We trim and pierce deep-drawn panels for vehicle builders, and hand trimming no longer keeps up. We want a laser cutting cell to build and sell: a six-axis arm that hangs from a portal over a table and carries the cutting head.

1. Volume and cost: 60 cells a year, at a works cost of 75,000 euros or less, without laser source, chiller, controller and fence.
2. Room: a bay 5.2 m wide, 5.0 m long and 3.8 m high. The cell weighs 5,000 kg at most. The portal may be anchored.
3. Table: fixtures up to 3.0 by 3.9 m, with 5,000 N at the middle.
4. Cut lines: within 1.0 m of the cell's centre, about 500 mm above the table, with the nozzle pointing down or square to a panel that falls away outward by up to 30 degrees.
5. Tool load: 20 kg on an ISO 9409-1-80-6-M8 interface, its centre of mass up to 100 mm ahead of the face and 100 mm off the axis.
6. Pace: 150 degrees round, from one panel to the next, in 2 s. Positions repeat within 0.1 mm.
7. Panels spring: the nozzle must keep its gap where they lie 15 mm high or low, at up to 150 mm/s.
8. Connections: a laser of 1 to 4 kW on a QBH plug with a 12 mm fibre cable; nitrogen from a panel that gives 21 bar at most, with 20 bar wanted in the head; cooling water at 4 bar; a controller on 380 V, three phases. The arm may draw 1 kW on average.
9. If the nozzle strikes the work, everything stops, and the head is back in use without being set up again.
10. Operators change the nozzle and the protective window at the cell.
11. Workshop at 10 to 40 °C, with spatter and metal dust. Hoses and cables near the work must not catch on panels.

## Design

**1. The cut circle sets the arm and the height of the beam**

The table top is at 535 mm, so the nozzle works at about 1,035. I hang the arm from a soffit at 2,955, which puts the shoulder axis (J2) at 2,430, 150 out from the vertical axis (J1). The upper arm is 790 long. The forearm is 835 long and stands 250 off the elbow axis, so the wrist centre reaches 790 + √(835² + 250²) = 1,662 from J2.

With the nozzle down, 1.0 m out, the wrist centre lies 642 out and 1,258 below J2, which is 1,412 away. A beam 300 higher would still fit the bay, but that distance becomes 1,685, out of reach.

**2. The portal resists twist before weight**

The arm weighs about 250 kg. That bends the beam by only about 0.01 mm, but J2's peak torque of 3,060 N m twists it.

- *Closed box, 580 x 475, of 12.7 plate:* 1,530 N m in each half turns the middle by 0.00002 rad, or about 0.04 mm at a nozzle 2 m below.
- *Open section of the same plate:* about 1,200 times softer in pure torsion, so centimetres at the nozzle. It loses.

The columns are boxes of 535 x 580. Haunches stiffen the corners, and dowels carry the beam while its bolts are started.

**3. The table stands alone**

Tying the table to the portal would pass every knock from loading into the arm, so it stands free. Its 6.35 deck lies on ribs 220 deep. If one cross rib took the whole 5,000 N, without help from the deck, it would see 5,000 × 3,407 / 4 / 51,200 = 83 MPa, which S235 bears.

**4. A one-sided arm on bearings that are already paid for**

A forked upper arm needs a second bearing at each end and blocks the forearm's way past it. The cycloidal reducers of J1 to J3 have main bearings that carry a side-mounted arm, so I bolt the links straight to them. At J2, fifteen M12 on a 110 circle hold 15 × 60 kN × 0.1 × 0.055 m = 4,950 N m by friction, against J2's peak of 3,060. A steel ring keeps their heads out of the aluminium.

J1's reducer is hollow, with its motor beside the axis, so the harness passes through a 44 bore.

**5. Torque, axis by axis**

With estimated link masses and the arm level, J2 holds (33 × 0.40 + 20 × 0.93 + 16 × 1.34 + 5 × 1.67 + 20 × 1.89) × 9.81 = 975 N m. The payload's centre lies up to √(200² + 100²) = 224 from the wrist centre, which asks 44 N m. I estimate that the wrist's own weight adds some 2, and at J4 the drives beside its axis some 4 more. J6's gears react on J5, which adds up to about 5 there.

| Axis | Needs | Rated | Motor, ratio |
|---|---|---|---|
| J1 | acceleration only | 980 N m | 2.5 kW, 133 |
| J2 | 975 | 1,225 | 2.5 kW, 145 |
| J3 | about 375 | 480 | 1.2 kW, 121 |
| J4 | about 50 | 51 | 300 W, 67.5 |
| J5 | about 51 | 57 | 300 W, 75 |
| J6 | 20 | 30 | 300 W, 54 |

Stretched out, the arm has about 175 kg m² about J1, and I estimate that the motor's rotor adds some 20 through the gears. At rated torque, 150 degrees take about 1.5 s.

Steel pins with polyurethane buffers end J1 to J3. J1's peak torque puts 15.6 kN on its pin at a radius of 157, which bends it with 15,600 × 33.5 / 1,045 = 500 MPa just above its collar. 42CrMo4 at 30 HRC bears that; a crash at speed bends the pin, and it is renewed. The 17.7 neck under the collar is weaker: if the collar took no share, it would see 15,600 × 36.5 / 544 = 1,047 MPa and yield. So the pins' preload, or a thicker neck, has to be settled before release, for J2 as well.

**6. A wrist with a hole through it**

Lines outside the wrist would catch on panels. Motors in the wrist would fill the space that the lines need and load J3. I put the J5 and J6 motors side by side in a beam beside the forearm's axis. Hypoid gears bring their motion to the J5 axis, and a bevel pair turns a flange with a 50 bore. Gas, water and signals pass through it.

J4 to J6 share one spur pair, pinion bearing set and motor size, which serves the cost aim. Crossed-roller bearings carry all three axes, and shims set their gear meshes.

**7. The head follows the panel, not the arm**

Correcting the gap with J2 and J3 would shake some 80 kg for every ripple. A slide moves only the head and its carriage: 40 mm of stroke, on a ball screw with 4 mm lead. At 200 mm/s the motor turns at 3,000 rpm, and it gives 0.32 × 2π / 0.004 × 0.9 = 450 N. A capacitive sensor at the nozzle measures the gap. The carriage covers rails and screw at any height, against dust.

**8. A strike lifts the head off**

Shear pins would have to be replaced, and the head set up again. Instead, magnets draw a hardened plate onto three balls in vees. The head cams off sideways and returns to the same seat. A switch stops laser and drives, and a wire catches the head.

The nozzle unscrews by hand. The lower window sits in a drawer held by two screws.

**9. Gas and fibre**

One 8 x 5 nitrogen hose runs from base to head. I estimate a loss of 0.6 to 0.75 bar, so the line from the gas panel to the base may lose about 0.25 more. The hose is rated for 23 bar at 60 °C. The fibre stays outside the arm in a free loop, because it can't take the wrist's bends; a stay on the carriage holds it above its plug.

**10. Making 60 a year**

- Portal and table: mostly laser-cut flat plate, with legs of sawn square tube, welded, then tapped and painted. No section needs a special tool.
- Base and turret: sand-cast ductile iron, for stiffness and short threads.
- Upper arm, elbow, forearm, gear case and wrist housing: sand-cast A356. Sixty a year pay for patterns but not for dies, and milling such hollow shapes from solid would break the cost aim. Draft is mostly 1.2 degrees, and machined faces mostly have 3 to 5 mm of stock.
- Slide and head: mostly 6061, milled and anodised.
- Gears: the spur gears are hobbed and case-hardened; hypoid and bevel sets are bought as lapped pairs.
- Covers: mostly laser-cut sheet, folded where needed.
- Bought: motors with brakes and absolute encoders, reducers, bearings, seals, optics, rails and ball screw.

**11. Building and service**

1. Hang the beam in slings, draw the columns onto its dowels, bolt, then anchor and grout.
2. Build J1, J2 and the upper arm on the base; build elbow and wrist on the bench.
3. Join them, pull the harness, and fill grease and oil.
4. Lift the arm onto two pins under the beam and bolt it. Set the table.
5. Fit slide and head, master the axes, centre the nozzle and calibrate the gap.

The slide comes off as a unit by four screws. The wrist's drive slides out of its case once the seam is open and its lid, seal, screws and pins are out.

**12. Check against the brief**

1. Cost: not costed, so the 75,000 euros aren't shown. Flat plate, sand castings and the shared wrist drive serve it; prices for all parts and the assembly hours must be added up before release.
2. Room and mass: met by portal and table, 4,600 x 4,350 x 3,430 and 4,500 kg. Beside the beam, with J2 at 150 degrees, the wrist could rise to 2,430 + 790 × cos 30° + 872 = 3,986, so the controller needs a zone that keeps the whole arm under the bay's 3,800.
3. Table: met, 3,420 x 4,350; the load puts 83 MPa at most into a rib, and the table's own weight adds little.
4. Cut lines: reach met, at 1,412 of 1,662 with the nozzle down and 1,386 at 30 degrees. Behind J1's stops, where the arm reaches over backward, it needs up to 1,572. Clearance between head and forearm on real paths is to be tested.
5. Tool load: met by the drives of J1 to J3, J5 and J6. J4 needs about 50 of its rated 51 N m, so it is to be tested, and the structure is to be proof-loaded.
6. Pace: 1.5 s calculated, to be tested. Repeatability: to be tested.
7. Following: stroke and speed met, 20 mm each way and 200 mm/s. Gap control is to be tested.
8. Connections: plug (QBH, 4 kW), water (fittings for 10 bar) and supply (380 V) met. 20 bar in the head and the 1 kW average are to be tested.
9. Strike: to be tested.
10. Nozzle and window: met, one by hand and the other with two screws.
11. Dust, spatter and snagging: lines run inside the wrist, but short hoses arch over the slide, and the fibre hangs outside; to be tested. Temperature: open. From 10 to 40 °C the upper arm alone grows by 790 × 0.0000215 × 30 = 0.5 mm, against the 0.1 within which positions must repeat, so the controller's correction for it must be worked out.

Trade-offs I accept:

- The arm doesn't reach the table's ends, and with the nozzle and the slide down it stops about 76 above the deck.
- A table that is pushed must be measured in again.
- Along the beam, the controller must end J2 at 120 degrees, or the elbow meets the beam.
- J6 turns when J5 does, and the controller corrects it.
- The gap sensor drifts by about 0.02 mm in 15 K, so it touches off before each part.

design.py (build123d, millimetres) builds the pieces and their assembly, and ends with product, the parts list, where each made piece names the folder of its shop programs. Its other words: bodies: what moves as one, the first standing still; joins: how the copies of a body hold; joints: a tree, each at 0 in the pose drawn; stops: copies that meet at the end of a range; couples: gears, screws, belts and cables; cables: drawn only; order: each copy with the way it comes from, and how far; show: about six seconds of the product at work; stands: false if it is held, hung or bolted down; mounted: what a wall, door or bench holds; carries: the load of its use; yearly: how many are made in a year; spec: the ratings, loads, sizes and flows of such a product; drives: what moves each axis; tools: tool points with their payload; tolerances: datums, sizes and fits that matter, by piece. Part 1 of 6:

FILE: design.py
"""Gantry-mounted 3D laser cutting cell: a portal, a table, and a hanging six-axis arm with a cutting head on a height slide."""

import math
from collections import namedtuple
from functools import cache

from build123d import *


# ---------------------------------------------------------------- places and screw patterns
WAYS = {"+X": (1, 0, 0), "-X": (-1, 0, 0), "+Y": (0, 1, 0), "-Y": (0, -1, 0), "+Z": (0, 0, 1), "-Z": (0, 0, -1)}
Bolts = namedtuple("Bolts", "seats size length grip")  # seats: under each head, z out of the work; grip: from there to the tapped face


def at(x=0, y=0, z=0, way="+Z", turn=0):
    """A place whose z points that way; its x is the piece's X (Y, if it points along X), turned by turn."""
    return Location(Plane((x, y, z), (0, 1, 0) if way[1] == "X" else (1, 0, 0), WAYS[way])) * Rot(0, 0, turn)


def up(place, height):
    return place * Pos(0, 0, height)


def flip(place):
    return place * Rot(180, 0, 0)


def circle_of(place, circle, count, start=0):
    return [place * Rot(0, 0, start + 360 * k / count) * Pos(circle / 2, 0, 0) for k in range(count)]


def corners_of(place, across, along):
    return [place * Pos(i * across / 2, j * along / 2, 0) for i in (-1, 1) for j in (-1, 1)]


def moved(place, bolts):
    return bolts._replace(seats=[place * seat for seat in bolts.seats])


# ---------------------------------------------------------------- standards
PITCH = {3: 0.5, 4: 0.7, 5: 0.8, 6: 1, 8: 1.25, 10: 1.5, 12: 1.75, 16: 2}  # ISO 261
CLEARANCE = {3: 3.4, 4: 4.5, 5: 5.5, 6: 6.6, 8: 9, 10: 11, 12: 13.5, 16: 18}  # ISO 273
COUNTERBORE = {3: 6.5, 4: 8, 5: 10, 6: 11, 8: 15, 10: 18, 12: 20, 16: 26}  # DIN 974
CAP_HEAD = {3: (5.5, 2.5), 4: (7, 3), 5: (8.5, 4), 6: (10, 5), 8: (13, 6), 10: (16, 8), 12: (18, 10), 16: (24, 14)}  # ISO 4762: head, key
BUTTON_HEAD = {4: (7.6, 2.2, 2.5), 5: (9.5, 2.75, 3), 6: (10.5, 3.3, 4)}  # ISO 7380: head, height, key
SUNK_HEAD = 2.24  # ISO 10642, times the thread
KEYS = {9: (3, 1.8, 1.4), 12: (4, 2.5, 1.8), 19: (6, 3.5, 2.8), 22: (6, 3.5, 2.8)}  # DIN 6885 by shaft: width, depth in the shaft, in the hub
SMALL_PLUG, OUTLET_PLUG, LARGE_PLUG = (10, 1, 8, 14, 5), (14, 1.5, 12, 19, 6), (16, 1.5, 12, 21, 8)  # DIN 908: thread, pitch, length, collar, key
THIN, SHEET, THICK_SHEET, LIGHT_PLATE, PLATE, HEAVY_PLATE = 1.52, 2.28, 3.04, 6.35, 12.7, 19.05  # stock thicknesses
DRAFT, STOCK, LEAD_IN, PRESS, PLAY = 1.2, 3, 0.5, 0.02, 0.04  # of castings: degrees, to machine; of fits: chamfer, tight, loose
EDGE_BREAK = 0.5  # on the cut edges of plates that lie open to the hand
O_CORD, O_DEEP, O_WIDE, SHIM = 2, 1.5, 2.7, 0.5  # O-rings and their grooves; DIN 988 shim rings
GEAR_SHIM, FLANK_PLAY = 0.46, 0.04  # shims under the ring gears, picked from graded stock; what each spur gear's teeth are thinned by
MARK_D, MARK_DEEP = 3, 2  # zero marks: a gauge's two pins drop into a pair of them when the joint stands at 0
GUIDE_STUD, GUIDE_RING = (6, 8), (24, 5, 22)  # the fibre's hinged guides: thread, length; bore, wire, height of the centre

# ---------------------------------------------------------------- portal and table
PORTAL_W, PORTAL_H, PORTAL_D = 4600, 3430, 580
COLUMN_W, BEAM_H, HAUNCH = 535, 475, 435
SPAN, SOFFIT, INNER_D, INNER_W = PORTAL_W - 2 * COLUMN_W, PORTAL_H - BEAM_H, PORTAL_D - 2 * PLATE, COLUMN_W - 2 * PLATE
COLUMN_X = (PORTAL_W - COLUMN_W) / 2
DIAPHRAGM_RIM, WINDOW_R = 70, 60
COLUMN_DIAPHRAGM_Z, BEAM_DIAPHRAGM_X = (800, 1650, 2480), (200, 1200)
PAD, PAD_T, PAD_STOCK = 400, 37.6, 0.5  # let into the beam's underside, and ground flat when the beam is welded
END_PLATE_Z = SOFFIT - HAUNCH + HEAVY_PLATE + PLATE * math.sqrt(2)
BEAM_BOLT_Z, BEAM_BOLT_Y, CABLE_WINDOW = (2640, 2880, 3100, 3330), 220, (300, 240, 3200)
ANCHOR_HOLE, ANCHOR_SQUARE = 28, 380  # for M24 anchors
HAND_HOLE, HAND_HOLES_Z, HAND_COVER = 260, (300, 2760), 320  # at the back: to the anchors and floor cables, and to the beam's lower bolts
PIN_GRIP = 0.03  # a through hole for a dowel is reamed this much under size
BEAM_PIN, BEAM_PINS = (20, 32), [at(y, HAND_HOLES_Z[1]) for y in (-120, 120)]  # they carry the beam while its bolts are started
BEAM_GUIDE = at(600, 180, SOFFIT, "-Z")
BEAM_BOLTS = Bolts([at(y, z) for y in (-BEAM_BOLT_Y, BEAM_BOLT_Y) for z in BEAM_BOLT_Z], 16, 35, PLATE)
CAP_SCREWS = Bolts(corners_of(at(z=LIGHT_PLATE), INNER_W - 60, INNER_D - 60), 6, 16, LIGHT_PLATE)
HAND_SCREWS = Bolts(corners_of(at(z=THICK_SHEET), HAND_COVER - 30, HAND_COVER - 30), 6, 12, THICK_SHEET)
TABLE_W, TABLE_L, TABLE_H, DECK_H, LEG, LEG_R = 3420, 4350, 535, 280, 254, 8
DECK_PLATES, RIB_BAYS, RIB_H, RIB_X = 3, 6, 220, 570
DECK_UNDER, RIB_PITCH = TABLE_H - LIGHT_PLATE, (TABLE_L - LIGHT_PLATE) / RIB_BAYS
SOLE_EARTH, RIB_EARTH = at(0, 130, HEAVY_PLATE, turn=-90), at(TABLE_W / 2 - 60, 30 - RIB_H, LIGHT_PLATE, turn=-90)  # for the protective conductors
LEG_PLACES = corners_of(at(), TABLE_W - 2 * LIGHT_PLATE - LEG, TABLE_L - 2 * LIGHT_PLATE - LEG)

# ---------------------------------------------------------------- the arm's axes; each link has the frame of its joint
J2_OUT, J2_HIGH, UPPER_ARM, J4_OFFSET, FOREARM, FLANGE_OUT = 150, 525, 790, 250, 835, 100
POSE = {"J1": -168, "J2": 0, "J3": -122, "J4": 0, "J5": -58, "J6": 0}
# The controller counts J3 against the level, from -273 to 185, which holds J2's travel; this is the hinge's own range.
# J5 and J6 have the ranges that this wrist has with tool lines through it.
RANGE = {"J1": (-170, 170), "J2": (-100, 160), "J3": (-173, 80), "J4": (-200, 200), "J5": (-140, 140), "J6": (-270, 270)}
STOP_D, STOP_L, J1_STOP_L, STOP_COLLAR, BUFFER_D = 22, 42, 68, (30, 3), 30  # the stop pins of J1 to J3, and the buffer on each moving one
STOP_THREAD, STOP_PITCH, STOP_RELIEF = 20, 1.5, (17.7, 3)
STOP_STUD, J1_STOP_STUD, STOP_BOSS = 30, 16, 38  # the studs of J2 and J3 suit aluminium, J1's stand in iron only; the turret's bosses round J2's
STROKE, SLIDE_OVERTRAVEL, OVERTRAVEL = 40, 2, 0.5  # the height slide's working stroke, and from its ends to the buffers; degrees from the end of a range to its stop
BASE = at(0, 0, SOFFIT, "-Z", 90)
TURRET = BASE * Rot(0, 0, POSE["J1"])
ARM = TURRET * Pos(J2_OUT, 0, J2_HIGH) * Rot(0, POSE["J2"], 0)
ELBOW = ARM * Pos(0, 0, UPPER_ARM) * Rot(0, POSE["J3"], 0)
FORE = ELBOW * Pos(0, 0, J4_OFFSET) * Rot(POSE["J4"], 0, 0)
WRIST = FORE * Pos(FOREARM, 0, 0) * Rot(0, POSE["J5"], 0)
TOOL = WRIST * Pos(FLANGE_OUT, 0, 0) * Rot(POSE["J6"], 0, 0)

# ---------------------------------------------------------------- bought units
# Servo motors stand on their flange, the shaft down. Lengths are to the end of the stator housing, the brake and the encoder.
Motor = namedtuple("Motor", "side flange pilot circle screw shaft shaft_l rotor body brake encoder encoder_d")
MAIN_MOTOR = Motor(130, 14, 110, 145, 8, 22, 58, 64, 150, 195, 233, 85)
ELBOW_MOTOR = Motor(100, 11, 80, 115, 6, 19, 45, 54, 92, 125, 157, 76)
WRIST_MOTOR = Motor(54, 6, 40, 60, 4, 9, 20, 26, 66, 94, 115, 48)
SLIDE_MOTOR = Motor(54, 6, 40, 60, 4, 9, 20, 26, 42, 65, 95, 48)
PILOT_H, SOCKET_H = 4, 8
Plug = namedtuple("Plug", "thread d height tail")
POWER_PLUG, SIGNAL_PLUG = Plug(23, 28, 26, 40), Plug(16, 20, 17, 28)  # M23 and M16 circular connectors, keyed
# Cycloidal reducers stand on their case's seat, the output up.
Reducer = namedtuple("Reducer", "flange flange_t body body_l circle screw count output output_l output_circle output_screw ratio")
J2_REDUCER = Reducer(200, 20, 168, 30, 184, 8, 16, 140, 50, 110, 12, 145)
J3_REDUCER = Reducer(166, 18, 136, 24, 151, 6, 16, 112, 44, 86, 10, 121)
OUTPUT_COUNT, RECESS, OUTPUT_O_RING, CARRIER_O_RING, RING_O_RING, OPTIC_O_RING = 15, 4, 60, 112, 190, 25
INPUT_SCREW = Bolts([at(0, 0, -36, "-Z")], 6, 45, 36)  # draws a reducer's input gear onto the end of the motor's shaft
Bearing = namedtuple("Bearing", "bore od width inner_circle inner_screw inner_count outer_circle outer_screw outer_count", defaults=(0,) * 6)
J4_BEARING = Bearing(68, 138, 18, 80, 6, 12, 125, 5, 12)
J5_BEARING, J5_COUNTERBORE = Bearing(35, 95, 15, 45, 4, 8, 83, 4, 8), 4.4  # catalogue size 35 x 95 x 15: its inner ring is tapped M4 right through
J6_BEARING = Bearing(56, 106, 13, 63, 4, 12, 97, 4, 8)
CENTRE_BEARING, PINION_BEARING, CROSS_BEARING, SCREW_BEARING = Bearing(60, 78, 10), Bearing(12, 28, 8), Bearing(17, 30, 18), Bearing(8, 22, 7)
Seal = namedtuple("Seal", "shaft od width")
J1_SEAL, J4_FRONT_SEAL, J4_REAR_SEAL = Seal(50, 72, 8), Seal(95, 115, 10), Seal(60, 80, 8)
J5_SEAL, J6_FRONT_SEAL, J6_REAR_SEAL = Seal(62, 75, 7), Seal(70, 85, 7), Seal(56, 70, 8)
CONDUIT_D, FITTING_D, FITTING_L, FITTING_BORE, FITTING_W = 48, 54, 40, 40, 84
FITTING_SCREWS = Bolts(circle_of(at(z=5), 66, 2), 5, 16, 5)
CLINCH_HOLE, CLINCH_BODY = 6.4, (8.7, 2)  # self-clinching nut M5
LUG_W, LUG_T, LUG_END, LUG_TUBE = 10, 1.7, 18, 5.5  # ring terminal, 6 mm2
LOCK_WASHER = (11, 0.7, 6.4)  # DIN 6798 A; one bites into the metal under the terminal, and one locks the screw
EARTH_SCREW = Bolts([at(z=LUG_T + 2 * LOCK_WASHER[1])], 6, 10, LUG_T + 2 * LOCK_WASHER[1])


def motor_screws(motor, length, between=0):
    return Bolts(circle_of(at(z=motor.flange), motor.circle, 4, 45), motor.screw, length, motor.flange + between)


def shaft_end_screw(motor):
    return moved(at(z=-motor.shaft_l), INPUT_SCREW)


def case_screws(reducer, length):
    return Bolts(circle_of(at(z=reducer.flange_t), reducer.circle, reducer.count), reducer.screw, length, reducer.flange_t)


def output_screws(reducer, length, wall):
    return Bolts(circle_of(at(z=reducer.output_l + wall), reducer.output_circle, OUTPUT_COUNT), reducer.output_screw, length, wall)


def sockets(motor):
    """Where its plugs go: power and encoder on the large motors, one hybrid plug on the small ones."""
    power, signal = at(motor.side / 2, 0, 0.7 * motor.body, "+X"), at(motor.side / 2, 0, (motor.body + motor.brake) / 2, "+X")
    return {WRIST_MOTOR: [at(z=motor.encoder, turn=90)], SLIDE_MOTOR: [signal * Rot(0, 0, -90)]}.get(motor, [power, signal])


def clinch_places(fitting, sheet):
    """The nuts of a conduit fitting, on the sheet's far face."""
    return [flip(up(fitting * seat, -FITTING_SCREWS.grip - sheet)) for seat in FITTING_SCREWS.seats]


def stop_at(face, radius, end):
    """The fixed pin on face that a buffered one meets just past that end of its range; angles count from y toward x."""
    apart = 2 * math.degrees(math.asin((STOP_D + BUFFER_D) / 4 / radius))
    return face * Rot(0, 0, -end - math.copysign(apart + OVERTRAVEL, end)) * Pos(0, radius, 0)


def pin_pair(face, first, second):
    """A round dowel and a diamond pin at (x, y) on face; the x of each runs along the line through both."""
    turn = math.degrees(math.atan2(second[1] - first[1], second[0] - first[0]))
    return [face * Pos(*spot) * Rot(0, 0, turn) for spot in (first, second)]


# ---------------------------------------------------------------- base and J1
FOOT, FOOT_T, FOOT_PAD, FOOT_PAD_T = 343, 16, 76, 26
BASE_H, BASE_FOOT_D, BASE_TOP_D, BASE_FLATS, BASE_WALL, BASE_ROOF = 238, 342, 282, 306, 11, 214
BOX_X, BOX_W, BOX_H, BOX_WINDOW, PANEL_Z = -172, 204, 200, (150, 134), 102
PANEL = at(BOX_X, 0, PANEL_Z, "-X")  # the connector plate
PANEL_SIZE = (184, 172)
FOOT_BOLTS = Bolts(corners_of(at(z=FOOT_PAD_T), 290, 290), 16, 55, FOOT_PAD_T)
FOOT_PIN, FOOT_PINS = (12, 32), pin_pair(at(), (152, 110), (-152, -110))  # they locate the arm on its pad
PANEL_SCREWS = Bolts(corners_of(at(z=LIGHT_PLATE), 168, 154), 5, 16, LIGHT_PLATE)
CONNECTOR, CONNECTOR_CUT, INSERT_L = (43, 140, 29), (35, 112), 12  # a 24 B bulkhead housing, with its cut-out and holes
LEVER_W, LEVER = 57, [(30, 9, 4), (44, 9, 4), (78, 24, 3), (78, 36, 3), (30, 22, 4)]  # its two locking levers: across, and from the side; they swing out past the plate's edges
CONNECTOR_PLACE = at(0, -40, LIGHT_PLATE, turn=90)
CONNECTOR_HOLES = Bolts(corners_of(at(z=4), 32, 130), 4, 10, 4)
CONNECTOR_SCREWS = moved(CONNECTOR_PLACE, CONNECTOR_HOLES)
BATTERY_BOX, BATTERY_PLACE = (62, 84, 30), at(33, 42, LIGHT_PLATE, turn=90)
BATTERY_SCREWS = Bolts(circle_of(up(BATTERY_PLACE, 4), BATTERY_BOX[1] - 10, 2, 90), 4, 10, 4)
UNION_PLACES, UNION_THREAD = [at(x, 50, LIGHT_PLATE) for x in (-60, -32)], 10  # water in, water out
GAS_UNION, GAS_UNION_THREAD, GAS_HOSE = at(-60, 22, LIGHT_PLATE), (14, 1), (8, 5)  # the cutting gas's bulkhead union: place, thread; its hose: outside, bore
PANEL_EARTH = at(-30, 22, 0, "-Z", 90)  # on the plate's inner face
RING_D, RING_Z, TURRET_Z = 230, 241, 310  # the J1 reducer's case
CARRIER_D, CARRIER_BORE, RING_PILOT, J1_RATIO = 176, 76, 184, 36.75
CARRIER_SCREWS = Bolts(circle_of(at(0, 0, BASE_ROOF, "-Z"), 136, 9, 30), 12, 40, BASE_H - RECESS - BASE_ROOF)
# J1's grease goes in at the turret, below the reducer. Air and old grease leave above it, by a well inside the carrier's O-ring and a passage through the base's roof.
J1_OUTLET, OUTLET_WELL, WELL_D = at(0, -140, 224, "-Y"), at(0, -41, BASE_H - RECESS), 24  # its plug is out while grease goes in
RING_SCREWS = Bolts(circle_of(at(0, 0, RING_Z + 9, "-Z"), 212, 10), 8, 75, TURRET_Z - RING_Z - 9)
TUBE_BORE, TUBE_FLANGE, TUBE_FLANGE_T, TUBE_TOP = 44, 84, 6, 384
HARNESS_FOOT = at(0, 0, BASE_ROOF - TUBE_FLANGE_T, "-Z")  # the bracket to which the harness is tied, so that its twist ends there
TONGUE_X, TONGUE_W, TONGUE_L, TIE_AT, TIE_W, TIE_T, BUNDLE_END = 37, 38, 56, 45, 4.8, 1.3, 7
TUBE_SCREWS = Bolts(circle_of(up(HARNESS_FOOT, SHEET), 68, 4, 45), 5, 16, TUBE_FLANGE_T + SHEET)
Gear = namedtuple("Gear", "module teeth width bore")
CENTRE_GEAR, J1_PINION = Gear(2, 76, 18, 64), Gear(2, 21, 20, MAIN_MOTOR.shaft)
CENTRE_GEAR_Z, CENTRE_BEARING_Z, J1_SEAL_Z = 328, 352, 364
CENTRE_SCREWS = Bolts(circle_of(at(z=CENTRE_GEAR.width - 7), 84, 6), 6, 20, CENTRE_GEAR.width - 7)
J1_STOP_R, J1_MARK_R, J1_MARK_D = 157, 128, 6  # at 0, a mastering pin drops through the turret into the base
J1_FIXED_STOP = at(-J1_STOP_R, 0, BASE_H)
J1_DOG = at(J1_STOP_R, 0, TURRET_Z, "-Z")

# ---------------------------------------------------------------- turret and J2
DISC_R, DISC_SIDES, DISC_TOP, TIER_R, TIER_Z, TIER_TOP = 146, 10, 342, 116, 356, 378
GEAR_ROOM, GEAR_ROOM_TOP, PINION_ROOM = 166, 349, 52
CENTRE_SEAT = CENTRE_BEARING.od + PLAY / 2  # the turret slides over the outer ring, so that no press force passes the balls; retaining compound keeps the ring from creeping
DATUM_BORE = 66  # it is bored with the centre gear's bearing seat, and the J1 motor's pilot is set off from it
J1_MOTOR = at(0, CENTRE_GEAR.module * (CENTRE_GEAR.teeth + J1_PINION.teeth) / 2, 385, turn=90)
J2_SEAT, J2_MOTOR_Y, J2_BOSS = -42, 14, 208
J2_CASE = at(J2_OUT, J2_SEAT, J2_HIGH, "-Y")
J2_MOTOR = at(J2_OUT, J2_MOTOR_Y, J2_HIGH, "+Y", 90)
BRACKET = [(42, 345), (136, 320, 20), (262, 338, 14), (262, 440, 40), (250, 525), (42, 525)]  # carries the J2 boss
BRACKET_POCKET = [(88, 392, 6), (128, 388, 10), (162, 346, 8), (242, 356, 8), (242, 446, 6), (150, 404, 60), (88, 428, 6)]
# The arm has its whole J2 range across the beam. Along it, the controller's zone for the portal ends J2 at J2_UNDER_BEAM, as another keeps the head off the table.
J2_STOP_R, J2_UNDER_BEAM = 122, 120  # a spare hole takes the second pin where the arm is to stop short of the beam at any J1
J2_FIXED_STOPS = [stop_at(J2_CASE, J2_STOP_R, end) for end in RANGE["J2"]]
J2_SPARE_STOP, TURRET_MARK = stop_at(J2_CASE, J2_STOP_R, J2_UNDER_BEAM), at(J2_OUT + J2_BOSS / 2, -8, J2_HIGH, "+X")
MAIN_MOTOR_SCREWS, J2_CASE_SCREWS = motor_screws(MAIN_MOTOR, 25), case_screws(J2_REDUCER, 35)
GREASE_Z = 329
TURRET_PLUGS = [at(0, -DISC_R * math.cos(math.pi / DISC_SIDES) + 2, GREASE_Z, "-Y"), at(J2_OUT, J2_MOTOR_Y, J2_HIGH + 75, "+Y")]
HOOD_BACK, HOOD_FOOT, HOOD_KNEE, HOOD_TOP, HOOD_SLANT, HOOD_FRONT, HOOD_DEPTH = -108, 380, 480, 548, 18, 14, (90, 90, 66)
HOOD_SCREWS = Bolts([at(x, J2_SEAT - SHEET, z, "-Y") for x, z in ((52, 396), (52, 436))], 5, 12, SHEET)
# The conduit leaves the hood close to the disc, in a trough, so that it passes beside the upper arm at J2's end
HOOD_FITTING, TROUGH = at(-59, J2_SEAT - SHEET, 386, "-Y"), (-13, J2_SEAT + STOCK, 356)  # the trough's end, back and floor
HOOD_LUG_SCREW = FITTING_SCREWS._replace(seats=[HOOD_FITTING * FITTING_SCREWS.seats[1]], grip=FITTING_SCREWS.grip + SHEET)

# ---------------------------------------------------------------- upper arm
ARM_IN, ARM_OUT, ARM_PARTING, STRIP_Y = -88, -184, -104, -187
SHOULDER_R, ELBOW_R, WAIST, ARM_WALL, ARM_EDGE = 102, 84, ((210, 69), (650, 63)), 10, 12
SHOULDER_TIP_Y, ELBOW_TIP_Y = -148, -152
HUB_WALL, HUB_COVER_Y, HUB_BOSS, SHOULDER_DISH, ELBOW_DISH = 20, -146, 30, 150, 120
HUB_FLOOR = ARM_IN - RECESS - HUB_WALL
STRIP_W, STRIP_END = 94, 86
CORE_WINDOW, CORE_WINDOW_Z = 44, (230, 395, 560)  # under the cable cover
CLAMP_RING_W, CLAMP_RING_T = 23, 4.76  # a steel ring under the output screws keeps their heads out of the casting
J2_OUTPUT_SCREWS, J3_OUTPUT_SCREWS = [output_screws(reducer, 40, HUB_WALL + CLAMP_RING_T) for reducer in (J2_REDUCER, J3_REDUCER)]
J2_DOG, EYE = at(0, ARM_IN, J2_STOP_R, "+Y"), at(0, ARM_IN, 195, "+Y", 90)
J3_STOP_R, FIXTURE_HOLE, FIXTURE_Z = 105, 9, (310, 480)  # the holes take the screws of the machining fixture, and drain the arm
J3_DOG, ARM_GUIDE = at(0, ARM_IN, UPPER_ARM - J3_STOP_R, "+Y"), at(66, -125, 430, "+X", 90)
ARM_MARKS = [at(SHOULDER_R, ARM_PARTING - 6, 0, "+X"), at(-ELBOW_R, ARM_PARTING - 6, UPPER_ARM, "-X")]
COVER_W, COVER_H, COVER_L, COVER_FLANGE, COVER_SCREW_PITCH = 60, 48, 590, 17, 420
ARM_COVER = at(0, STRIP_Y, UPPER_ARM / 2, "-Y")
ARM_COVER_SCREWS = Bolts(corners_of(at(z=THIN), COVER_W + COVER_FLANGE + 2, COVER_SCREW_PITCH), 5, 12, THIN)
CLAMP_FOOT, CLAMP_FOOT_W, CLAMP_H, CLAMP_AXIS = 44, 52, 62, 34
CLAMP_PLACES = [at(0, STRIP_Y, STRIP_END + 2, "-Y"), at(0, STRIP_Y, UPPER_ARM - STRIP_END - 2, "-Y", 180)]
CLAMP_SCREWS = Bolts([at(x, 30, THICK_SHEET) for x in (-16, 16)], 6, 12, THICK_SHEET)
CLAMP_FITTING = at(0, 0, CLAMP_AXIS, "-Y")

# ---------------------------------------------------------------- the spur and hypoid drive that J4, J5 and J6 share
# Along z from the hypoid pinion's collar toward the motor, whose axis lies toward +x.
DRIVE_PINION, DRIVE_WHEEL = Gear(1, 20, 14, WRIST_MOTOR.shaft), Gear(1, 30, 10, PINION_BEARING.bore)
DRIVE_CENTRES = DRIVE_PINION.module * (DRIVE_PINION.teeth + DRIVE_WHEEL.teeth) / 2
DRIVE_NOSE, DRIVE_LIP, COLLAR, SPACER_L, WHEEL_HUB, WHEEL_HUB_L, SHIM_BORE = 0.5, 23, 3, 44, 21, 12, 20
BEARINGS_END = COLLAR + 2 * PINION_BEARING.width + SPACER_L
LOCK_THREAD, LOCK_PITCH, LOCK_L, LOCK_NOSE = 30, 1, 9, 3.5  # a shim ahead of the bearings sets the pinion, and a threaded ring clamps them on it
WHEEL_Z = BEARINGS_END + WHEEL_HUB_L
NUT_Z, DRIVE_FLOOR, DRIVE_TOP, WHEEL_ROOM, SPUR_ROOM = WHEEL_Z + DRIVE_WHEEL.width, 73, 93, 34, 26
DRIVE_MOTOR_SCREWS = motor_screws(WRIST_MOTOR, 16, THIN)
LOCK_TAPPED = DRIVE_FLOOR - BEARINGS_END - LOCK_NOSE + 1.5 * LOCK_PITCH
KEY_L, KEY_Z, MESH_GAP = 10, WHEEL_Z + 2, 0.3
Hypoid = namedtuple("Hypoid", "ring_d teeth_from offset head_d back")  # back: from the ring's axis to the pinion's collar
J4_HYPOID, WRIST_HYPOID = Hypoid(124, 96, 30, 16, 64), Hypoid(88, 66, 20, 10, 48)
HYPOID_RATIO, BEVEL_RATIO = {"J4": 45, "J5": 50, "J6": 18}, 2

# ---------------------------------------------------------------- elbow, J3 and J4
J3_SEAT, J3_BOSS = -48, 174
J3_CASE, J3_MOTOR = at(0, J3_SEAT, 0, "-Y"), at(0, 0, 0, "+Y", 180)
ELBOW_MOTOR_SCREWS, J3_CASE_SCREWS = motor_screws(ELBOW_MOTOR, 20), case_screws(J3_REDUCER, 30)
WEB = [(-66, 40), (70, -20), (126, -14, 18), (126, 28, 16), (88, 52, 10), (88, 82, 10), (126, 100, 10), (126, 200), (74, 200), (74, 162, 4), (22, 160, 30), (-58, 104, 16)]
WEB_Y, WEB_POCKET = (-43, 5), [(-44, 92, 3), (-8, 98, 3), (-8, 128, 3)]
GUSSET = (26, 60, 148)
J4_BACK, J4_WAIST, J4_FRONT, J4_FLATS, J4_NOSE_FLATS = 70, 156, 205, 168, 148
J4_ROOM, J4_COVER_PILOT, J4_BEARING_X, J4_RING_T, J4_THROAT = 154, 152, 163, 15, 100
J4_AXIS = at(0, 0, J4_OFFSET, "+X")
J4_RING_X = J4_BEARING_X - J4_RING_T
J4_DRIVE = at(J4_RING_X - MESH_GAP - J4_HYPOID.head_d / 2, J4_HYPOID.offset, J4_OFFSET - J4_HYPOID.back, "-Z", -90)
SPIGOT_D, SPIGOT_L, J4_BLOCK = 40, 61, (-24, 54, 38)
NECK = (97, 192, -24, 87)
NECK_Z = J4_DRIVE.position.Z - SPIGOT_L
J4_BLOCK_SCREWS = Bolts([at(x, y, DRIVE_TOP) for x in (-16, 40) for y in (-32.5, 32.5)], 5, 40, DRIVE_TOP - SPIGOT_L)
J4_OUTER_SCREWS = Bolts(circle_of(at(J4_BEARING_X + 6, 0, J4_OFFSET, "-X"), J4_BEARING.outer_circle, J4_BEARING.outer_count), 5, 20, J4_BEARING.width - 6)
J4_INNER_SCREWS = Bolts(circle_of(at(J4_RING_X + 5, 0, 0, "-X"), J4_BEARING.inner_circle, J4_BEARING.inner_count), 6, 65, J4_FRONT + 1 - J4_RING_X - 5)
J4_COVER_T, COVER_PLAY, ARM_BORE, HUB_PILOT = 10, 0.1, 50, 62
J4_COVER_O_RING, SPIGOT_O_RING, SPIGOT_GROOVE_Z = J4_COVER_PILOT + 2, round(SPIGOT_D - 2 * O_DEEP), 20  # they keep J4's oil in
J4_COVER_SCREWS = Bolts(circle_of(at(J4_BACK - 5, 0, J4_OFFSET, "-X"), 167, 8, 22.5), 4, 12, 5)
ELBOW_FITTING = at(84, WEB_Y[0] + STOCK, 126, "-Y")  # it lies in the sector that the upper arm never sweeps
J3_FIXED_STOPS = [stop_at(at(0, WEB_Y[0] + STOCK, 0, "-Y", 180), J3_STOP_R, -end) for end in RANGE["J3"]]
ELBOW_MARKS = [at(-J3_BOSS / 2, -12, 0, "-X"), at(J4_WAIST - 8, -J4_FLATS / 2, J4_OFFSET, "-Y")]
ELBOW_PLUG = at(0, 0, -60, "+Y")
# J4's oil bath tumbles with the elbow, so it runs shut: over a third of it is air. It is filled to the glass with the forearm level.
SIGHT_GLASS, OIL_NIPPLE = at(104, J4_FLATS / 2 - 1, J4_OFFSET + 18, "+Y"), at(136, J4_FLATS / 2 - 1, J4_OFFSET - 18, "+Y", 30)
J4_VENT = at(J4_BACK - J4_COVER_T, 0, J4_OFFSET + 66, "-X")  # its plug is out while oil goes in; with the elbow turned over it is the drain
GUARD_X, GUARD_Y, GUARD_Z = (80, NECK[1]), (-8, 158), (-84, 92)
GUARD_SCREWS = Bolts([at(NECK[1] + SHEET, y, NECK_Z + 14, "+X") for y in (4, 72)], 5, 12, SHEET)

# ---------------------------------------------------------------- forearm and J5
ROOT_X, NECK_END, SEAM_X, TUNNEL_END = J4_FRONT + 1, 262, 560, 600
BEAM_IN, BEAM_OUT, BEAM_HALF, BEAM_R, BEAM_INNER_R = 26, 117, 63, 16, 6
TUNNEL_Y, TUNNEL_HALF, TUNNEL_CORNER, LUG_Y = -49, 54, 27, 9
CRANK = [(226, 8, 46, 42, 16), (250, 20, 62, 53, 26), (322, BEAM_IN, 110, 62, 32), (350, BEAM_IN, BEAM_OUT, BEAM_HALF, 28), (470, BEAM_IN, BEAM_OUT, BEAM_HALF, BEAM_R)]  # x, from y, to y, half height, corner
CRANK_ROOM = [(276, 35, 65, 45, 12), (326, 32, 103, 56, 28), (352, 32, 110, 57, 24), (470, 32, 110, 57, 16), (496, 33, 91, 53, 8)]
SEAM_T, NOTCH_L, ROOT_WINDOW, LUG_X = 14, 44, (400, 480, 22), 340
SEAM_SCREWS = Bolts([at(SEAM_X - SEAM_T, y, s * z, "-X") for y, z in ((17.5, 44), (105, 51)) for s in (-1, 1)], 6, 25, SEAM_T)
SEAM_PINS = pin_pair(at(SEAM_X, 0, 0, "-X"), (19, -28), (19, 28))
FOREARM_MARK = at(ROOT_X + 14, TUNNEL_Y - THIN - 0.6, 0, "-Y")
TUNNEL_SCREWS = Bolts([at(x, 17.5, s * (TUNNEL_HALF + THIN), w) for x in (LUG_X, 588) for s, w in ((1, "+Z"), (-1, "-Z"))], 4, 8, THIN)
CASE_FLOOR, CASE_BOSS_Y, CASE_BOSS, CASE_RIM, CASE_STEP, CASE_ROOM = 60, 51, 108, 98, 735, 48
CASE_PLAN = [(SEAM_X - 4, BEAM_IN), (722, BEAM_IN), (727.5, 32), (733.5, 49), (742, CASE_FLOOR, 12)]  # the inner face swells round the motors
CASE_ROOM_PLAN = [(SEAM_X - 6, 31.5), (720.5, 31.5), (726.5, 53), (735, 65.5, 12)]
J5_BEARING_Y, WRIST_RING_T, BLOCK_Y = 58, 7.7, 69
J5_RING_Y = J5_BEARING_Y + J5_BEARING.width
J5_PINION_Y, J6_PINION_Y, MOTOR_Z = 86, 89, 27.5
MOTOR_IN = math.sqrt(DRIVE_CENTRES**2 - (MOTOR_Z - WRIST_HYPOID.offset) ** 2)
DRIVE_X = FOREARM - WRIST_HYPOID.back
WRIST_DRIVES = [Location(Plane((DRIVE_X, y, s * WRIST_HYPOID.offset), (0, -MOTOR_IN, s * (MOTOR_Z - WRIST_HYPOID.offset)), (-1, 0, 0))) for y, s in ((J5_PINION_Y, 1), (J6_PINION_Y, -1))]
WRIST_MOTORS = [at(DRIVE_X - DRIVE_TOP - THIN, y - MOTOR_IN, s * MOTOR_Z, "-X") for y, s in ((J5_PINION_Y, 1), (J6_PINION_Y, -1))]
WRIST_MOTOR_SCREWS = DRIVE_MOTOR_SCREWS._replace(seats=[seat for drive, motor in zip(WRIST_DRIVES, WRIST_MOTORS) for seat in moved(motor, DRIVE_MOTOR_SCREWS).seats
                                                        if (up(drive, DRIVE_TOP).position - up(seat, -DRIVE_MOTOR_SCREWS.grip).position).length > WHEEL_ROOM / 2])  # three each: the wheel is under the fourth
BLOCK_BACK = [(36, 54, 3), (92, 54, 3), (92, 43, 6), (101, 39, 4), (108, 29, 4)]  # half outlines in y and z
BLOCK_FRONT, BLOCK_STEP = [(BLOCK_Y, 44, 0), (91, 44, 4), (106, 28, 6)], 717
CASE_BORE = [(31.5, 58, 3), (95.7, 58, 3), (95.7, 46, 4), (103.5, 42.5, 4), (111.5, 30.5, 4)]
BLOCK_SCREWS = Bolts([at(x, CASE_FLOOR + 1, z, "-Y") for x in (757, 776) for z in (-38.5, 38.5)], 5, 16, BLOCK_Y - CASE_FLOOR - 1)
BLOCK_PINS = pin_pair(at(0, BLOCK_Y, 0, "+Y"), (752, 0), (772, 0))
BULKHEAD_X, BULKHEAD_T, BULKHEAD_HALF, BULKHEAD_SQUEEZE = 750, 6, 50, 0.4
PIN_D, PIN_L, SLIP = 5, 16, 0.03  # dowels are pressed into one piece, and slip into the other
HEAD_UNDER, PIN_RELIEF = 0.02, 0.1  # a diamond pin's g6 head against its m6 shank; the relief between them, in diameters
J5_AXIS = at(FOREARM, 0, 0, "+Y")
J5_OUTER_SCREWS = Bolts(circle_of(up(J5_AXIS, J5_RING_Y - J5_COUNTERBORE), J5_BEARING.outer_circle, J5_BEARING.outer_count, 22.5), 4, 16, J5_BEARING.width - J5_COUNTERBORE)
LID_R, LID_ROOM_Y = 10, 109
LID_SCREWS = Bolts([*[up(J5_AXIS, CASE_RIM + 5) * Rot(0, 0, a) * Pos(54, 0, 0) for a in (-90, -30, 30, 90)], *[at(x, CASE_RIM + 5, z, "+Y") for x in (741, 790) for z in (-54, 54)]], 4, 12, 5)
LID_PLUGS, CASE_MARK = [at(FOREARM + x, BEAM_OUT, 0, "+Y") for x in (-32, 32)], at(FOREARM - 20, 84, BEAM_HALF, "+Z")  # grease in and out

# ---------------------------------------------------------------- wrist and J6
WRIST_BACK, WRIST_D, WRIST_ROOM, WRIST_ROOM_X, BARREL_X, BARREL_D, WRIST_FRONT, CAP_END = -38, 98, 88, -27, 48, 116, 73, 88
WRIST_FLAT, TRUNNION_D, TRUNNION_FLOOR, TRUNNION_END, CROSS_Y = 49, 58, 45, J5_BEARING_Y + 8, 48
# One bearing of the cross shaft lies in the trunnion and one in the hub of J5's ring gear; the J5 bearing's bore centres both. Their ball rows face the shaft's collar.
CROSS_SEAT_END, J5_HUB_D, J5_HUB_END, CROSS_SHIM_BORE = 87, 37, 90, 24
SLEEVE_SEAT = TRUNNION_D + 4 * PRESS
J6_BEARING_X, JOURNAL_END = 62, 89
FLANGE_TAIL = WRIST_BACK - 2  # the tube's chamfer lies outside the rear seal's dust lip
J6_FACE = J6_BEARING_X + J6_BEARING.width
# The J5 bearing's inner ring is screwed from both sides: to the ring gear from the lid, and to the wrist through the opening under its side cover.
J5_INNER_SCREWS = Bolts(circle_of(at(0, J5_RING_Y + 6, 0, "+Y"), J5_BEARING.inner_circle, J5_BEARING.inner_count, 22.5), J5_BEARING.inner_screw, 12, 6)
TRUNNION_SCREWS = Bolts(circle_of(at(0, TRUNNION_FLOOR, 0, "-Y"), J5_BEARING.inner_circle, J5_BEARING.inner_count, 22.5), J5_BEARING.inner_screw, 20, J5_BEARING_Y - TRUNNION_FLOOR)
J6_OUTER_SCREWS = Bolts(circle_of(at(CAP_END - 5, 0, 0, "+X"), J6_BEARING.outer_circle, J6_BEARING.outer_count, 22.5), 4, 30, CAP_END - 5 - J6_BEARING_X)
J6_INNER_SCREWS = Bolts(circle_of(at(FLANGE_OUT - 5, 0, 0, "+X"), J6_BEARING.inner_circle, J6_BEARING.inner_count, 15), 4, 45, FLANGE_OUT - 5 - J6_BEARING_X + GEAR_SHIM)  # each lies 15 degrees from the nearest tool hole
WRIST_SIDE, SIDE_OPENING, SIDE_COVER_D, SIDE_COVER_T = at(0, -WRIST_D / 2 - 1, 0, "-Y"), 54, 74, 4.76
SIDE_COVER_SCREWS = Bolts(circle_of(at(z=SIDE_COVER_T), (SIDE_OPENING + SIDE_COVER_D) / 2, 4, 45), 4, 10, SIDE_COVER_T)
WRIST_MARK, CAP_MARK, FLANGE_MARK = at(0, 0, WRIST_D / 2), at(CAP_END - 8, BARREL_D / 2, 0, "+Y"), at(JOURNAL_END + 4, 50, 0, "+Y")
BEVEL_FACE, BEVEL_HEEL, J6_RING_END, CROSS_END_D, CROSS_FLATS, CROSS_COLLAR, END_WEB = 30, 38, 102, 14.5, 13, 21, 3.5
CROSS_FROM, CROSS_TO = BEVEL_FACE + END_WEB + 0.5, J6_RING_END - END_WEB - 0.5
CROSS_SCREWS = Bolts([at(0, BEVEL_FACE, 0, "-Y"), at(0, J6_RING_END, 0, "+Y")], 4, 12, END_WEB + 0.5)
TOOL_FLANGE_D, TOOL_CIRCLE, TOOL_PIN = 100, 80, 8  # ISO 9409-1-80-6-M8, with its 50 bore

# ---------------------------------------------------------------- height slide; x is from the tool flange, z runs up the beam
ADAPTER_T, ADAPTER_LIP, ADAPTER_W, ADAPTER_Z, CHANNEL_W, CHANNEL_DEEP = 14, 3, 120, (-98, 95), 40, 10.5
TOOL_HOLES = circle_of(at(0, 0, 0, "+X"), TOOL_CIRCLE, 6, 90)
TOOL_SCREWS = Bolts([up(hole, 5.5) for hole in TOOL_HOLES[1:]], 8, 16, 5.5)  # the top one gives way to the cable channel
TOOL_DOWEL = at(0, 0, 0, "+X") * Rot(0, 0, 240) * Pos(TOOL_CIRCLE / 2, 0, 0)
SLIDE_W, SLIDE_LIP, SLIDE_FRONT, SLIDE_Z, SLIDE_FLOOR, SLIDE_ROOM = 92, 52, 64.5, (-98, 130), 15.5, 34
TUB_W, TUB_Z = 85, (-61, 95)  # rails and screw lie in a tub, whose lid is the carriage
SLIDE_REACH, SLIDE_BUFFER = STROKE / 2 + SLIDE_OVERTRAVEL, (12, 20, 16)  # a buffer round the screw meets each end of the ball nut; at full speed and thrust it gives 2.7
SCREW_X, RAIL_Y, MOUNT_H = 39.5, 28, 55
SCREW_AXIS = at(SCREW_X, 0, 0)
SLIDE_SCREWS = Bolts(corners_of(at(3, 0, 0, "-X"), 68, 150), 5, 20, ADAPTER_T - 3)  # from behind, so that the slide comes off as a unit
SLIDE_PINS = pin_pair(at(ADAPTER_T, 0, 0, "-X"), (34, 55), (-34, -55))
# A bright cover on each side of the slide shuts the hole through which the ball screw is greased.
SLIDE_COVER, SLIDE_SIDES = (22, 100), [at(33, s * SLIDE_W / 2, 0, way) for s, way in ((1, "+Y"), (-1, "-Y"))]
SLIDE_COVER_SCREWS, GREASE_HOLE = Bolts(circle_of(at(z=THIN), SLIDE_COVER[1] - 14, 2, 90), 4, 8, THIN), 12
RAIL_W, RAIL_H, RAIL_PITCH, GUIDE_W, GUIDE_L, GUIDE_H, RAIL_EDGE = 12, 8, 25, 27, 45, 13, 2  # miniature rail 12

RAIL_L, RAIL_PLACES = GUIDE_L + 2 * (SLIDE_REACH + 3), [at(SLIDE_LIP, y, 0, "+X", 90) for y in (-RAIL_Y, RAIL_Y)]
RAIL_SCREWS = Bolts([at((k - 1.5) * RAIL_PITCH, 0, 3.5) for k in range(4)], 3, 10, 3.5)
GUIDE_SCREWS = Bolts(corners_of(at(z=GUIDE_H + 5), 20, 20), 3, 8, 5)
SCREW_D, SCREW_LEAD, SCREW_Z, SCREW_TOP, SCREW_END_D, SCREW_SHIM_BORE = 10, 4, (-36, 118), 156, 6, 16
NUT_D, NUT_L, NUT_FLANGE, NUT_FLANGE_T, NUT_FLATS, NUT_CIRCLE = 26, 34, 46, 10, 28, 36  # flanged ball nut 1004
NUT_BRACKET = (19.5, 32, NUT_L - NUT_FLANGE_T)  # back, width, height
SCREW_ROOM_Z = (-NUT_FLANGE_T - SLIDE_REACH - SLIDE_BUFFER[2], NUT_L - NUT_FLANGE_T + SLIDE_REACH + SLIDE_BUFFER[2])
NUT_SCREWS = Bolts([at(SCREW_X, 0, -NUT_FLANGE_T, "-Z", a) * Pos(NUT_CIRCLE / 2, 0, 0) for a in (30, 150, 210, 330)], 4, 16, NUT_FLANGE_T)
COUPLING_D, COUPLING_Z, COUPLING_SCREW_Z, MOUNT_BORE, LOCK_NUT_H = 22, (144, 178), (150, 172), 28, 7
SLIDE_MOTOR_AT = at(SCREW_X, 0, SLIDE_Z[1] + MOUNT_H, turn=180)
SLIDE_MOTOR_SCREWS = motor_screws(SLIDE_MOTOR, 70, MOUNT_H)
CARRIAGE_X, CARRIAGE_T, CARRIAGE_Z = SLIDE_LIP + GUIDE_H, 10, (TUB_Z[0] - SLIDE_REACH - 2, TUB_Z[1] + SLIDE_REACH + 2)
SEAT_X = CARRIAGE_X + CARRIAGE_T
BRACKET_SCREWS = Bolts([at(CARRIAGE_X + 5, 0, z, "+X") for z in (6, 18)], 4, 10, 5)
MAGNET_D, MAGNET_T, MAGNET_PLACES = 20, 6, corners_of(at(SEAT_X, 0, 0, "+X"), 28, 64)  # the breakaway seat
SUNK_IN, GLUE_FILM = 0.1, 0.1
SEAT_BALLS, BALL_D, VEE_DEEP, VEE_L, SEAT_GAP = circle_of(at(SEAT_X, 0, 0, "+X"), 80, 3, 90), 6, 3.2, 3, 0.4  # three balls in three vees of 90 degrees
BALL_CENTRE = SEAT_GAP + VEE_DEEP - BALL_D / math.sqrt(2)
SWITCH, SWITCH_AT = (25, 5), at(SEAT_X, -2.5, -2.5, "+X")  # it senses the head's plate at the middle of the seat
# A stay on the carriage holds the fibre on the beam's axis, just above its plug, so that weight and drag end there
STAY_T, STAY_FOOT, STAY_W, STAY_Z, FIBRE_D, FIBRE_CLAMP_SIZE = 11, 30, 16, (98, 270), 12, (24, 16)  # the clamp: across, long
STAY_SCREWS = Bolts([at(SEAT_X + 7, y, (STAY_Z[0] + CARRIAGE_Z[1]) / 2, "+X") for y in (-8, 8)], 4, 16, 7)
FIBRE_CLAMP = at(SEAT_X + STAY_T, 0, STAY_Z[1] - 10, "+X", 90)
SENSOR_BOX, SENSOR_AT, SENSOR_ROOM = (40, 64, 18), at(SEAT_X, 36, 132, "+X"), (35, 50, 15.5)  # it leaves a freed head 26 to rise
BOARD, STANDOFF = (30, 44, 1.6), 4
BOARD_SCREWS = Bolts([at(x, y, STANDOFF + BOARD[2]) for x, y in ((-10.5, -17.5), (10.5, 17.5))], 3, 12, STANDOFF + BOARD[2])
GLAND_THREAD, GLAND_PLACES = 8, [at(-5 * s, s * SENSOR_BOX[1] / 2, 9, way) for s, way in ((1, "+Y"), (-1, "-Y"))]
SENSOR_BOX_SCREWS = Bolts([at(x, y, SENSOR_BOX[2]) for x, y in ((-14, -28.5), (14, 28.5))], 3, 25, SENSOR_BOX[2])

# ---------------------------------------------------------------- cutting head, about the beam
HEAD_W, HEAD_Z, HEAD_CORNER, BACK_PLATE_T, BACK_PLATE_SIZE = 56, (-68, 65), 3, 4.5, (86, 100)
HEAD = at(SEAT_X + SEAT_GAP + BACK_PLATE_T + HEAD_W / 2, 0, 0)
HEAD_WAIST = (52, 20, 8)  # at the collimator: diameter, from, wide
OPTIC_D, LENS_EDGE, WINDOW_T, FOCUS_Z, COLLIMATOR_Z, LENS_SPACER_L, BEAM_BORE, LENS_CLEAR = 30, 4, 5, -16.5, 18, 30, 22, 27.5
FOCUS_F, COLLIMATOR_F, SILICA_INDEX = 125, 60, 1.45
# The focus lens lies in a cartridge that slides along the beam in the head's side, and is clamped by two screws. At mid-scale the focus is 2 beyond the nozzle.
FOCUS_TRAVEL, CARTRIDGE, CARTRIDGE_PLAY, CARTRIDGE_LIP = 6, (34, 14, 45, 5.5), 0.03, 1.5  # each way; wide, high, deep, corner; a side; under the lens
CARTRIDGE_AT = at(0, -HEAD_W / 2, FOCUS_Z - CARTRIDGE_LIP + CARTRIDGE[1] / 2, "-Y")
CARTRIDGE_POCKET = (CARTRIDGE[0] + 2 * CARTRIDGE_PLAY, CARTRIDGE[1] + 2 * FOCUS_TRAVEL, CARTRIDGE[2] + 1, CARTRIDGE[3] - 0.5)
CARTRIDGE_FACE = (52, CARTRIDGE_POCKET[1] + 2 * FOCUS_TRAVEL + 4, 4)  # it keeps the pocket shut at any setting, and its top edge reads the scale
FOCUS_SCREWS, FOCUS_SLOT = Bolts([CARTRIDGE_AT * at(x, 6, CARTRIDGE_FACE[2]) for x in (-21.5, 21.5)], 3, 10, CARTRIDGE_FACE[2]), 2 * FOCUS_TRAVEL + 1
TICKS, TICK_L, TICK_DEEP = [CARTRIDGE_AT * Pos(0, CARTRIDGE_FACE[1] / 2 + k) for k in range(-FOCUS_TRAVEL, FOCUS_TRAVEL + 1)], (10, 5), 0.25  # each third is long
FOCUS_D, LENS_THREAD, LENS_RING_H = 28, (30, 1), 3  # the focus lens, and its retaining ring
LENS_SEAT, LENS_TAPPED = FOCUS_D + 0.05, CARTRIDGE[1] - CARTRIDGE_LIP - LENS_EDGE + 1.5 * LENS_THREAD[1]
WINDOW_O_RING, WINDOW_CORD, WINDOW_GAP = 25, 2.5, 1.9  # it seals the upper window, and presses it home
TOP_WINDOW_Z = COLLIMATOR_Z + LENS_EDGE + LENS_SPACER_L
BACK_SCREWS = Bolts(corners_of(at(-HEAD_W / 2 - BACK_PLATE_T, 0, 0, "-X"), 42, 28), 4, 10, BACK_PLATE_T)
HEAD_FLANGE, HEAD_FLANGE_T, HEAD_CIRCLE, SOCKET_D, SOCKET_TOP = 52, 5, 43, 35, 115
SOCKET_SCREWS = Bolts(circle_of(at(z=HEAD_Z[1] + HEAD_FLANGE_T), HEAD_CIRCLE, 4, 45), 4, 12, HEAD_FLANGE_T)
SENSOR_SCREWS = Bolts(circle_of(at(0, 0, HEAD_Z[0] - HEAD_FLANGE_T, "-Z"), HEAD_CIRCLE, 4, 45), 4, 12, HEAD_FLANGE_T)
DRAWER, DRAWER_SLOT, DRAWER_FACE = at(HEAD_W / 2, 0, -36, "+X"), (46, 14, 47, 6.5), (48, 32, 4)  # slot: wide, high, deep, corner
DRAWER_PLAY, DRAWER_LEAD_IN, SLOT_FLOOR = 0.1, 0.8, DRAWER.position.Z - DRAWER_SLOT[1] / 2
WINDOW_SEAL, SEAL_GROOVE = (24, 3), (30.8, 1.3, 1.5)  # bore, height; its rib snaps into this groove (diameter, from, wide), and keeps the window in
LOWER_WINDOW_Z, KEY_PIN, KEY_PIN_AT = SLOT_FLOOR + WINDOW_SEAL[1], (3, 10), DRAWER * Pos(16, 11.5)  # upside down, the drawer stops on the pin
KNOB_SCREW = Bolts([up(DRAWER, DRAWER_FACE[2])], 4, 8, 0)
DRAWER_SCREWS = Bolts([at(0, y, DRAWER_FACE[2]) for y in (-12, 12)], 3, 10, DRAWER_FACE[2])
PORT_THREAD, WATER_PORTS = 5, [at(20, -HEAD_W / 2, 40, "-Y", 90), at(20, HEAD_W / 2, 40, "+Y", -90)]
GAS_PORT, GAS_THREAD, GAS_TAPPED, GAS_STUD = at(0, HEAD_W / 2, -51, "+Y", -90), (9.73, 0.907), 11, 6  # ISO 228 G1/8; the elbow's O-ring seals on the milled face
SENSOR_D, SENSOR_END, NUT_THREAD, CERAMIC, NOZZLE_THREAD, NOZZLE_Z, NOZZLE_TIP, NOZZLE_BORE = 35, -108, 30, (26, 4, 20), 11, -120, -137, 1.5
CERAMIC_PILOT, CENTRING_D, CENTRING_H, CENTRING_TRAVEL = 1.5, 33, 8, 0.5
# Two screws shift the sensor body against two plungers until the nozzle is on the beam; its flange screws then clamp it.
CENTRING_PLACES = [Rot(0, 0, turn) * at(CENTRING_D / 2, 0, HEAD_Z[0] + CENTRING_H / 2 + 0.5, "+X") for turn in (0, -90, 180, 90)]
CENTRING_THREAD, CENTRING_SCREW_L, PLUNGER_L = 4, 12, 9
LANYARD_SCREW, EYELET = Bolts([at(z=1)], 4, 10, 1), (8, 1, 14, 3.4)  # the catch wire's eyes: across, thick, to the end, ferrule
LANYARD_PLACES = [at(CARRIAGE_X + CARRIAGE_T / 2, -SLIDE_W / 2, 95, "-Y", -90), at(-18, -HEAD_W / 2, 40, "-Y", 90)]  # on the carriage, and below it on the head, which then falls 25 at most
JACK, JACK_THREAD, NUT_THREAD_L = at(0, SENSOR_D / 2 - 1, -91, "+Y", 180), (6, 0.75, 3.2), 8  # the jack's thread: size, pitch, length
GAS_BORE, CERAMIC_O_RING, CONTACT, CONTACT_D, JACK_STEM = 12, 13, at(0, 11, SENSOR_END, "-Z"), 2, (2, 6.5)  # the contact lies outside the seal
CONTACT_L = JACK.position.Z - JACK_STEM[0] / 2 - SENSOR_END  # from the ceramic's contact ring to the jack's centre stem
CONTACT_RELIEF = (19.5, 24.5, 0.8)  # keeps the earthed body off the ceramic's contact ring: inside, outside, deep
HOSE_ELBOW, JACK_L = (10, 16, 17, 6), 12  # across, high, tail, hose
GAS_ELBOW, GAS_ORIFICE = (14, 24, 24, GAS_HOSE[0]), 5.6


# ================================================================ features
def outline(points, place=Location()):
    """A sketch through corners (x, y); a third number rounds that corner, or chamfers it if negative."""
    area = sum(a[0] * b[1] - a[1] * b[0] for a, b in zip(points, [*points[1:], points[0]]))
    with BuildSketch(Plane(place)) as sketch:
        Polygon(*[p[:2] for p in points[:: 1 if area > 0 else -1]], align=None)
        for x, y, *size in points:
            if size and size[0]:
                corner = sketch.vertices().sort_by_distance((x, y, 0))[0]
                fillet(corner, size[0]) if size[0] > 0 else chamfer(corner, -size[0])
    return sketch.sketch


def oblong(x0, x1, y0, y1, corner=0):
    return [(x0, y0, corner), (x1, y0, corner), (x1, y1, corner), (x0, y1, corner)]


def centred(width, height, corner=0):
    return oblong(-width / 2, width / 2, -height / 2, height / 2, corner)


def both_sides(half):
    """The outline that half, on the +y side, makes with its mirror image."""
    return [*half, *[(x, -y, *rest) for x, y, *rest in half[::-1] if y]]


def prism(points, place, height, taper=0, mode=Mode.ADD):
    extrude(outline(points, place), amount=height, taper=taper, mode=mode)


def drafted(points, place, below, above, mode=Mode.ADD):
    """A prism that is widest at the parting plane and tapers from it both ways."""
    with BuildPart(mode=Mode.PRIVATE) as both:
        prism(points, place, above, DRAFT)
        prism([(x, -y, *rest) for x, y, *rest in points], flip(place), below, DRAFT)
    add(both.part, mode=mode)


def turned(profile, place=Location(), mode=Mode.ADD):
    """A body of revolution about z through corners (diameter, z)."""
    revolve(outline([(d / 2, *rest) for d, *rest in profile], place * Rot(90, 0, 0)), Axis(place), mode=mode)


def rod(place, d, length, mode=Mode.ADD):
    with Locations(place):
        Cylinder(d / 2, length, align=(Align.CENTER, Align.CENTER, Align.MIN), mode=mode)


def block(x0, x1, y0, y1, z0, z1, mode=Mode.ADD):
    with Locations((x0, y0, z0)):
        Box(x1 - x0, y1 - y0, z1 - z0, align=Align.MIN, mode=mode)


def sink(places, profile):
    """Cuts a round tool of that profile at each place."""
    with BuildPart(mode=Mode.PRIVATE) as tool:
        turned(profile)
    with Locations(*places):
        add(tool.part, mode=Mode.SUBTRACT)


def bore(places, d, depth, lead=0, over=0):
    """Flat-bottomed holes down from each place, with a lead-in chamfer; over: how far the tool comes from above."""
    sink(places, [(0, over), *([(d + 2 * lead, 0), (d, -lead)] if lead else [(d, over)]), (d, -depth), (0, -depth)])


def face_off(place, points, height=12):
    """Machines a cast face down to place, within that outline."""
    prism(points, place, height, mode=Mode.SUBTRACT)


def roof(place, size=700):
    """Takes off what lies above place, and drafts the face that is left both ways from the parting line, its x axis."""
    drop = size / 2 * math.tan(math.radians(DRAFT))
    extrude(outline([(0, 0), (size / 2, -drop), (size / 2, 40), (-size / 2, 40), (-size / 2, -drop)], place * at(way="+X")), amount=size / 2, both=True, mode=Mode.SUBTRACT)


def break_edges(plate):
    """Chamfers a plate's cut edges round its upper face, which looks outward; its other edges lie in seams."""
    chamfer(plate.faces().sort_by(Axis.Z)[-1].edges(), EDGE_BREAK)


def thread_holes(places, size, depth, pitch=None, drilled=None):
    """Tapped holes, with the core drill's run-out and point."""
    pitch = pitch or PITCH[size]
    core, drilled = round(size - pitch + 0.01, 1), drilled or depth + 2 * pitch + 0.5
    sink(places, [(0, 0), (size, 0), (size, -depth), (core, -depth), (core, -drilled), (0, -drilled - 0.3 * core)])


def tapped(bolts, through=0):
    faces = [up(seat, -bolts.grip) for seat in bolts.seats]
    bore(faces, bolts.size, through) if through else thread_holes(faces, bolts.size, math.ceil(bolts.length - bolts.grip + 1.6 * PITCH[bolts.size]))


def cleared(bolts, counterbore=0):
    bore(bolts.seats, CLEARANCE[bolts.size], bolts.grip)
    if counterbore:
        bore(bolts.seats, COUNTERBORE[bolts.size], 0, over=counterbore)


def countersunk(bolts):
    head, hole = SUNK_HEAD * bolts.size, CLEARANCE[bolts.size]
    sink(bolts.seats, [(0, 1.5), (head + 3, 1.5), (hole, (hole - head) / 2), (hole, -bolts.grip), (0, -bolts.grip)])


def pin_holes(places, d, depth):
    """Reamed blind holes, drilled deeper."""
    drill = round(d - 0.2, 1)
    sink(places, [(0, 0), (d + 0.6, 0), (d, -0.3), (d, -depth), (drill, -depth), (drill, -depth - 1), (0, -depth - 1 - 0.3 * drill)])


def stop_holes(places, stud=STOP_STUD):
    thread_holes(places, STOP_THREAD, stud + 3, STOP_PITCH)


def zero_marks(*places):
    sink(places, [(0, 1), (MARK_D, 1), (MARK_D, -MARK_DEEP), (0, -MARK_DEEP - 0.3 * MARK_D)])


def o_groove(place, inner):
    sink([place], [(inner, 0), (inner + 2 * O_WIDE, 0), (inner + 2 * O_WIDE, -O_DEEP), (inner, -O_DEEP)])


def vee_grooves(places, length, depth):
    """Grooves of 90 degrees along the x of each place."""
    for place in places:
        with BuildSketch(Plane(flip(place))) as mouth:
            SlotCenterToCenter(length, 2 * depth)
        extrude(mouth.sketch, amount=depth - 0.05, taper=45, mode=Mode.SUBTRACT)


def hex_socket(place, key, depth):
    with BuildSketch(Plane(place)) as hexagon:
        RegularPolygon(key / 2, 6, major_radius=False)
    extrude(hexagon.sketch, amount=-depth, mode=Mode.SUBTRACT)


def key_form(place, shaft, length, mode):
    """A round-ended key, or its seat, toward +x of a shaft along z."""
    width, depth, _ = KEYS[shaft]
    with BuildSketch(Plane(place * at(shaft / 2 - depth, way="+X", turn=90))) as plan:
        SlotOverall(length, width)
    extrude(plan.sketch, amount=width, mode=mode)


def keyway(place, shaft, length):
    width, _, depth = KEYS[shaft]
    prism(oblong(0, shaft / 2 + depth, -width / 2, width / 2), place, length, mode=Mode.SUBTRACT)
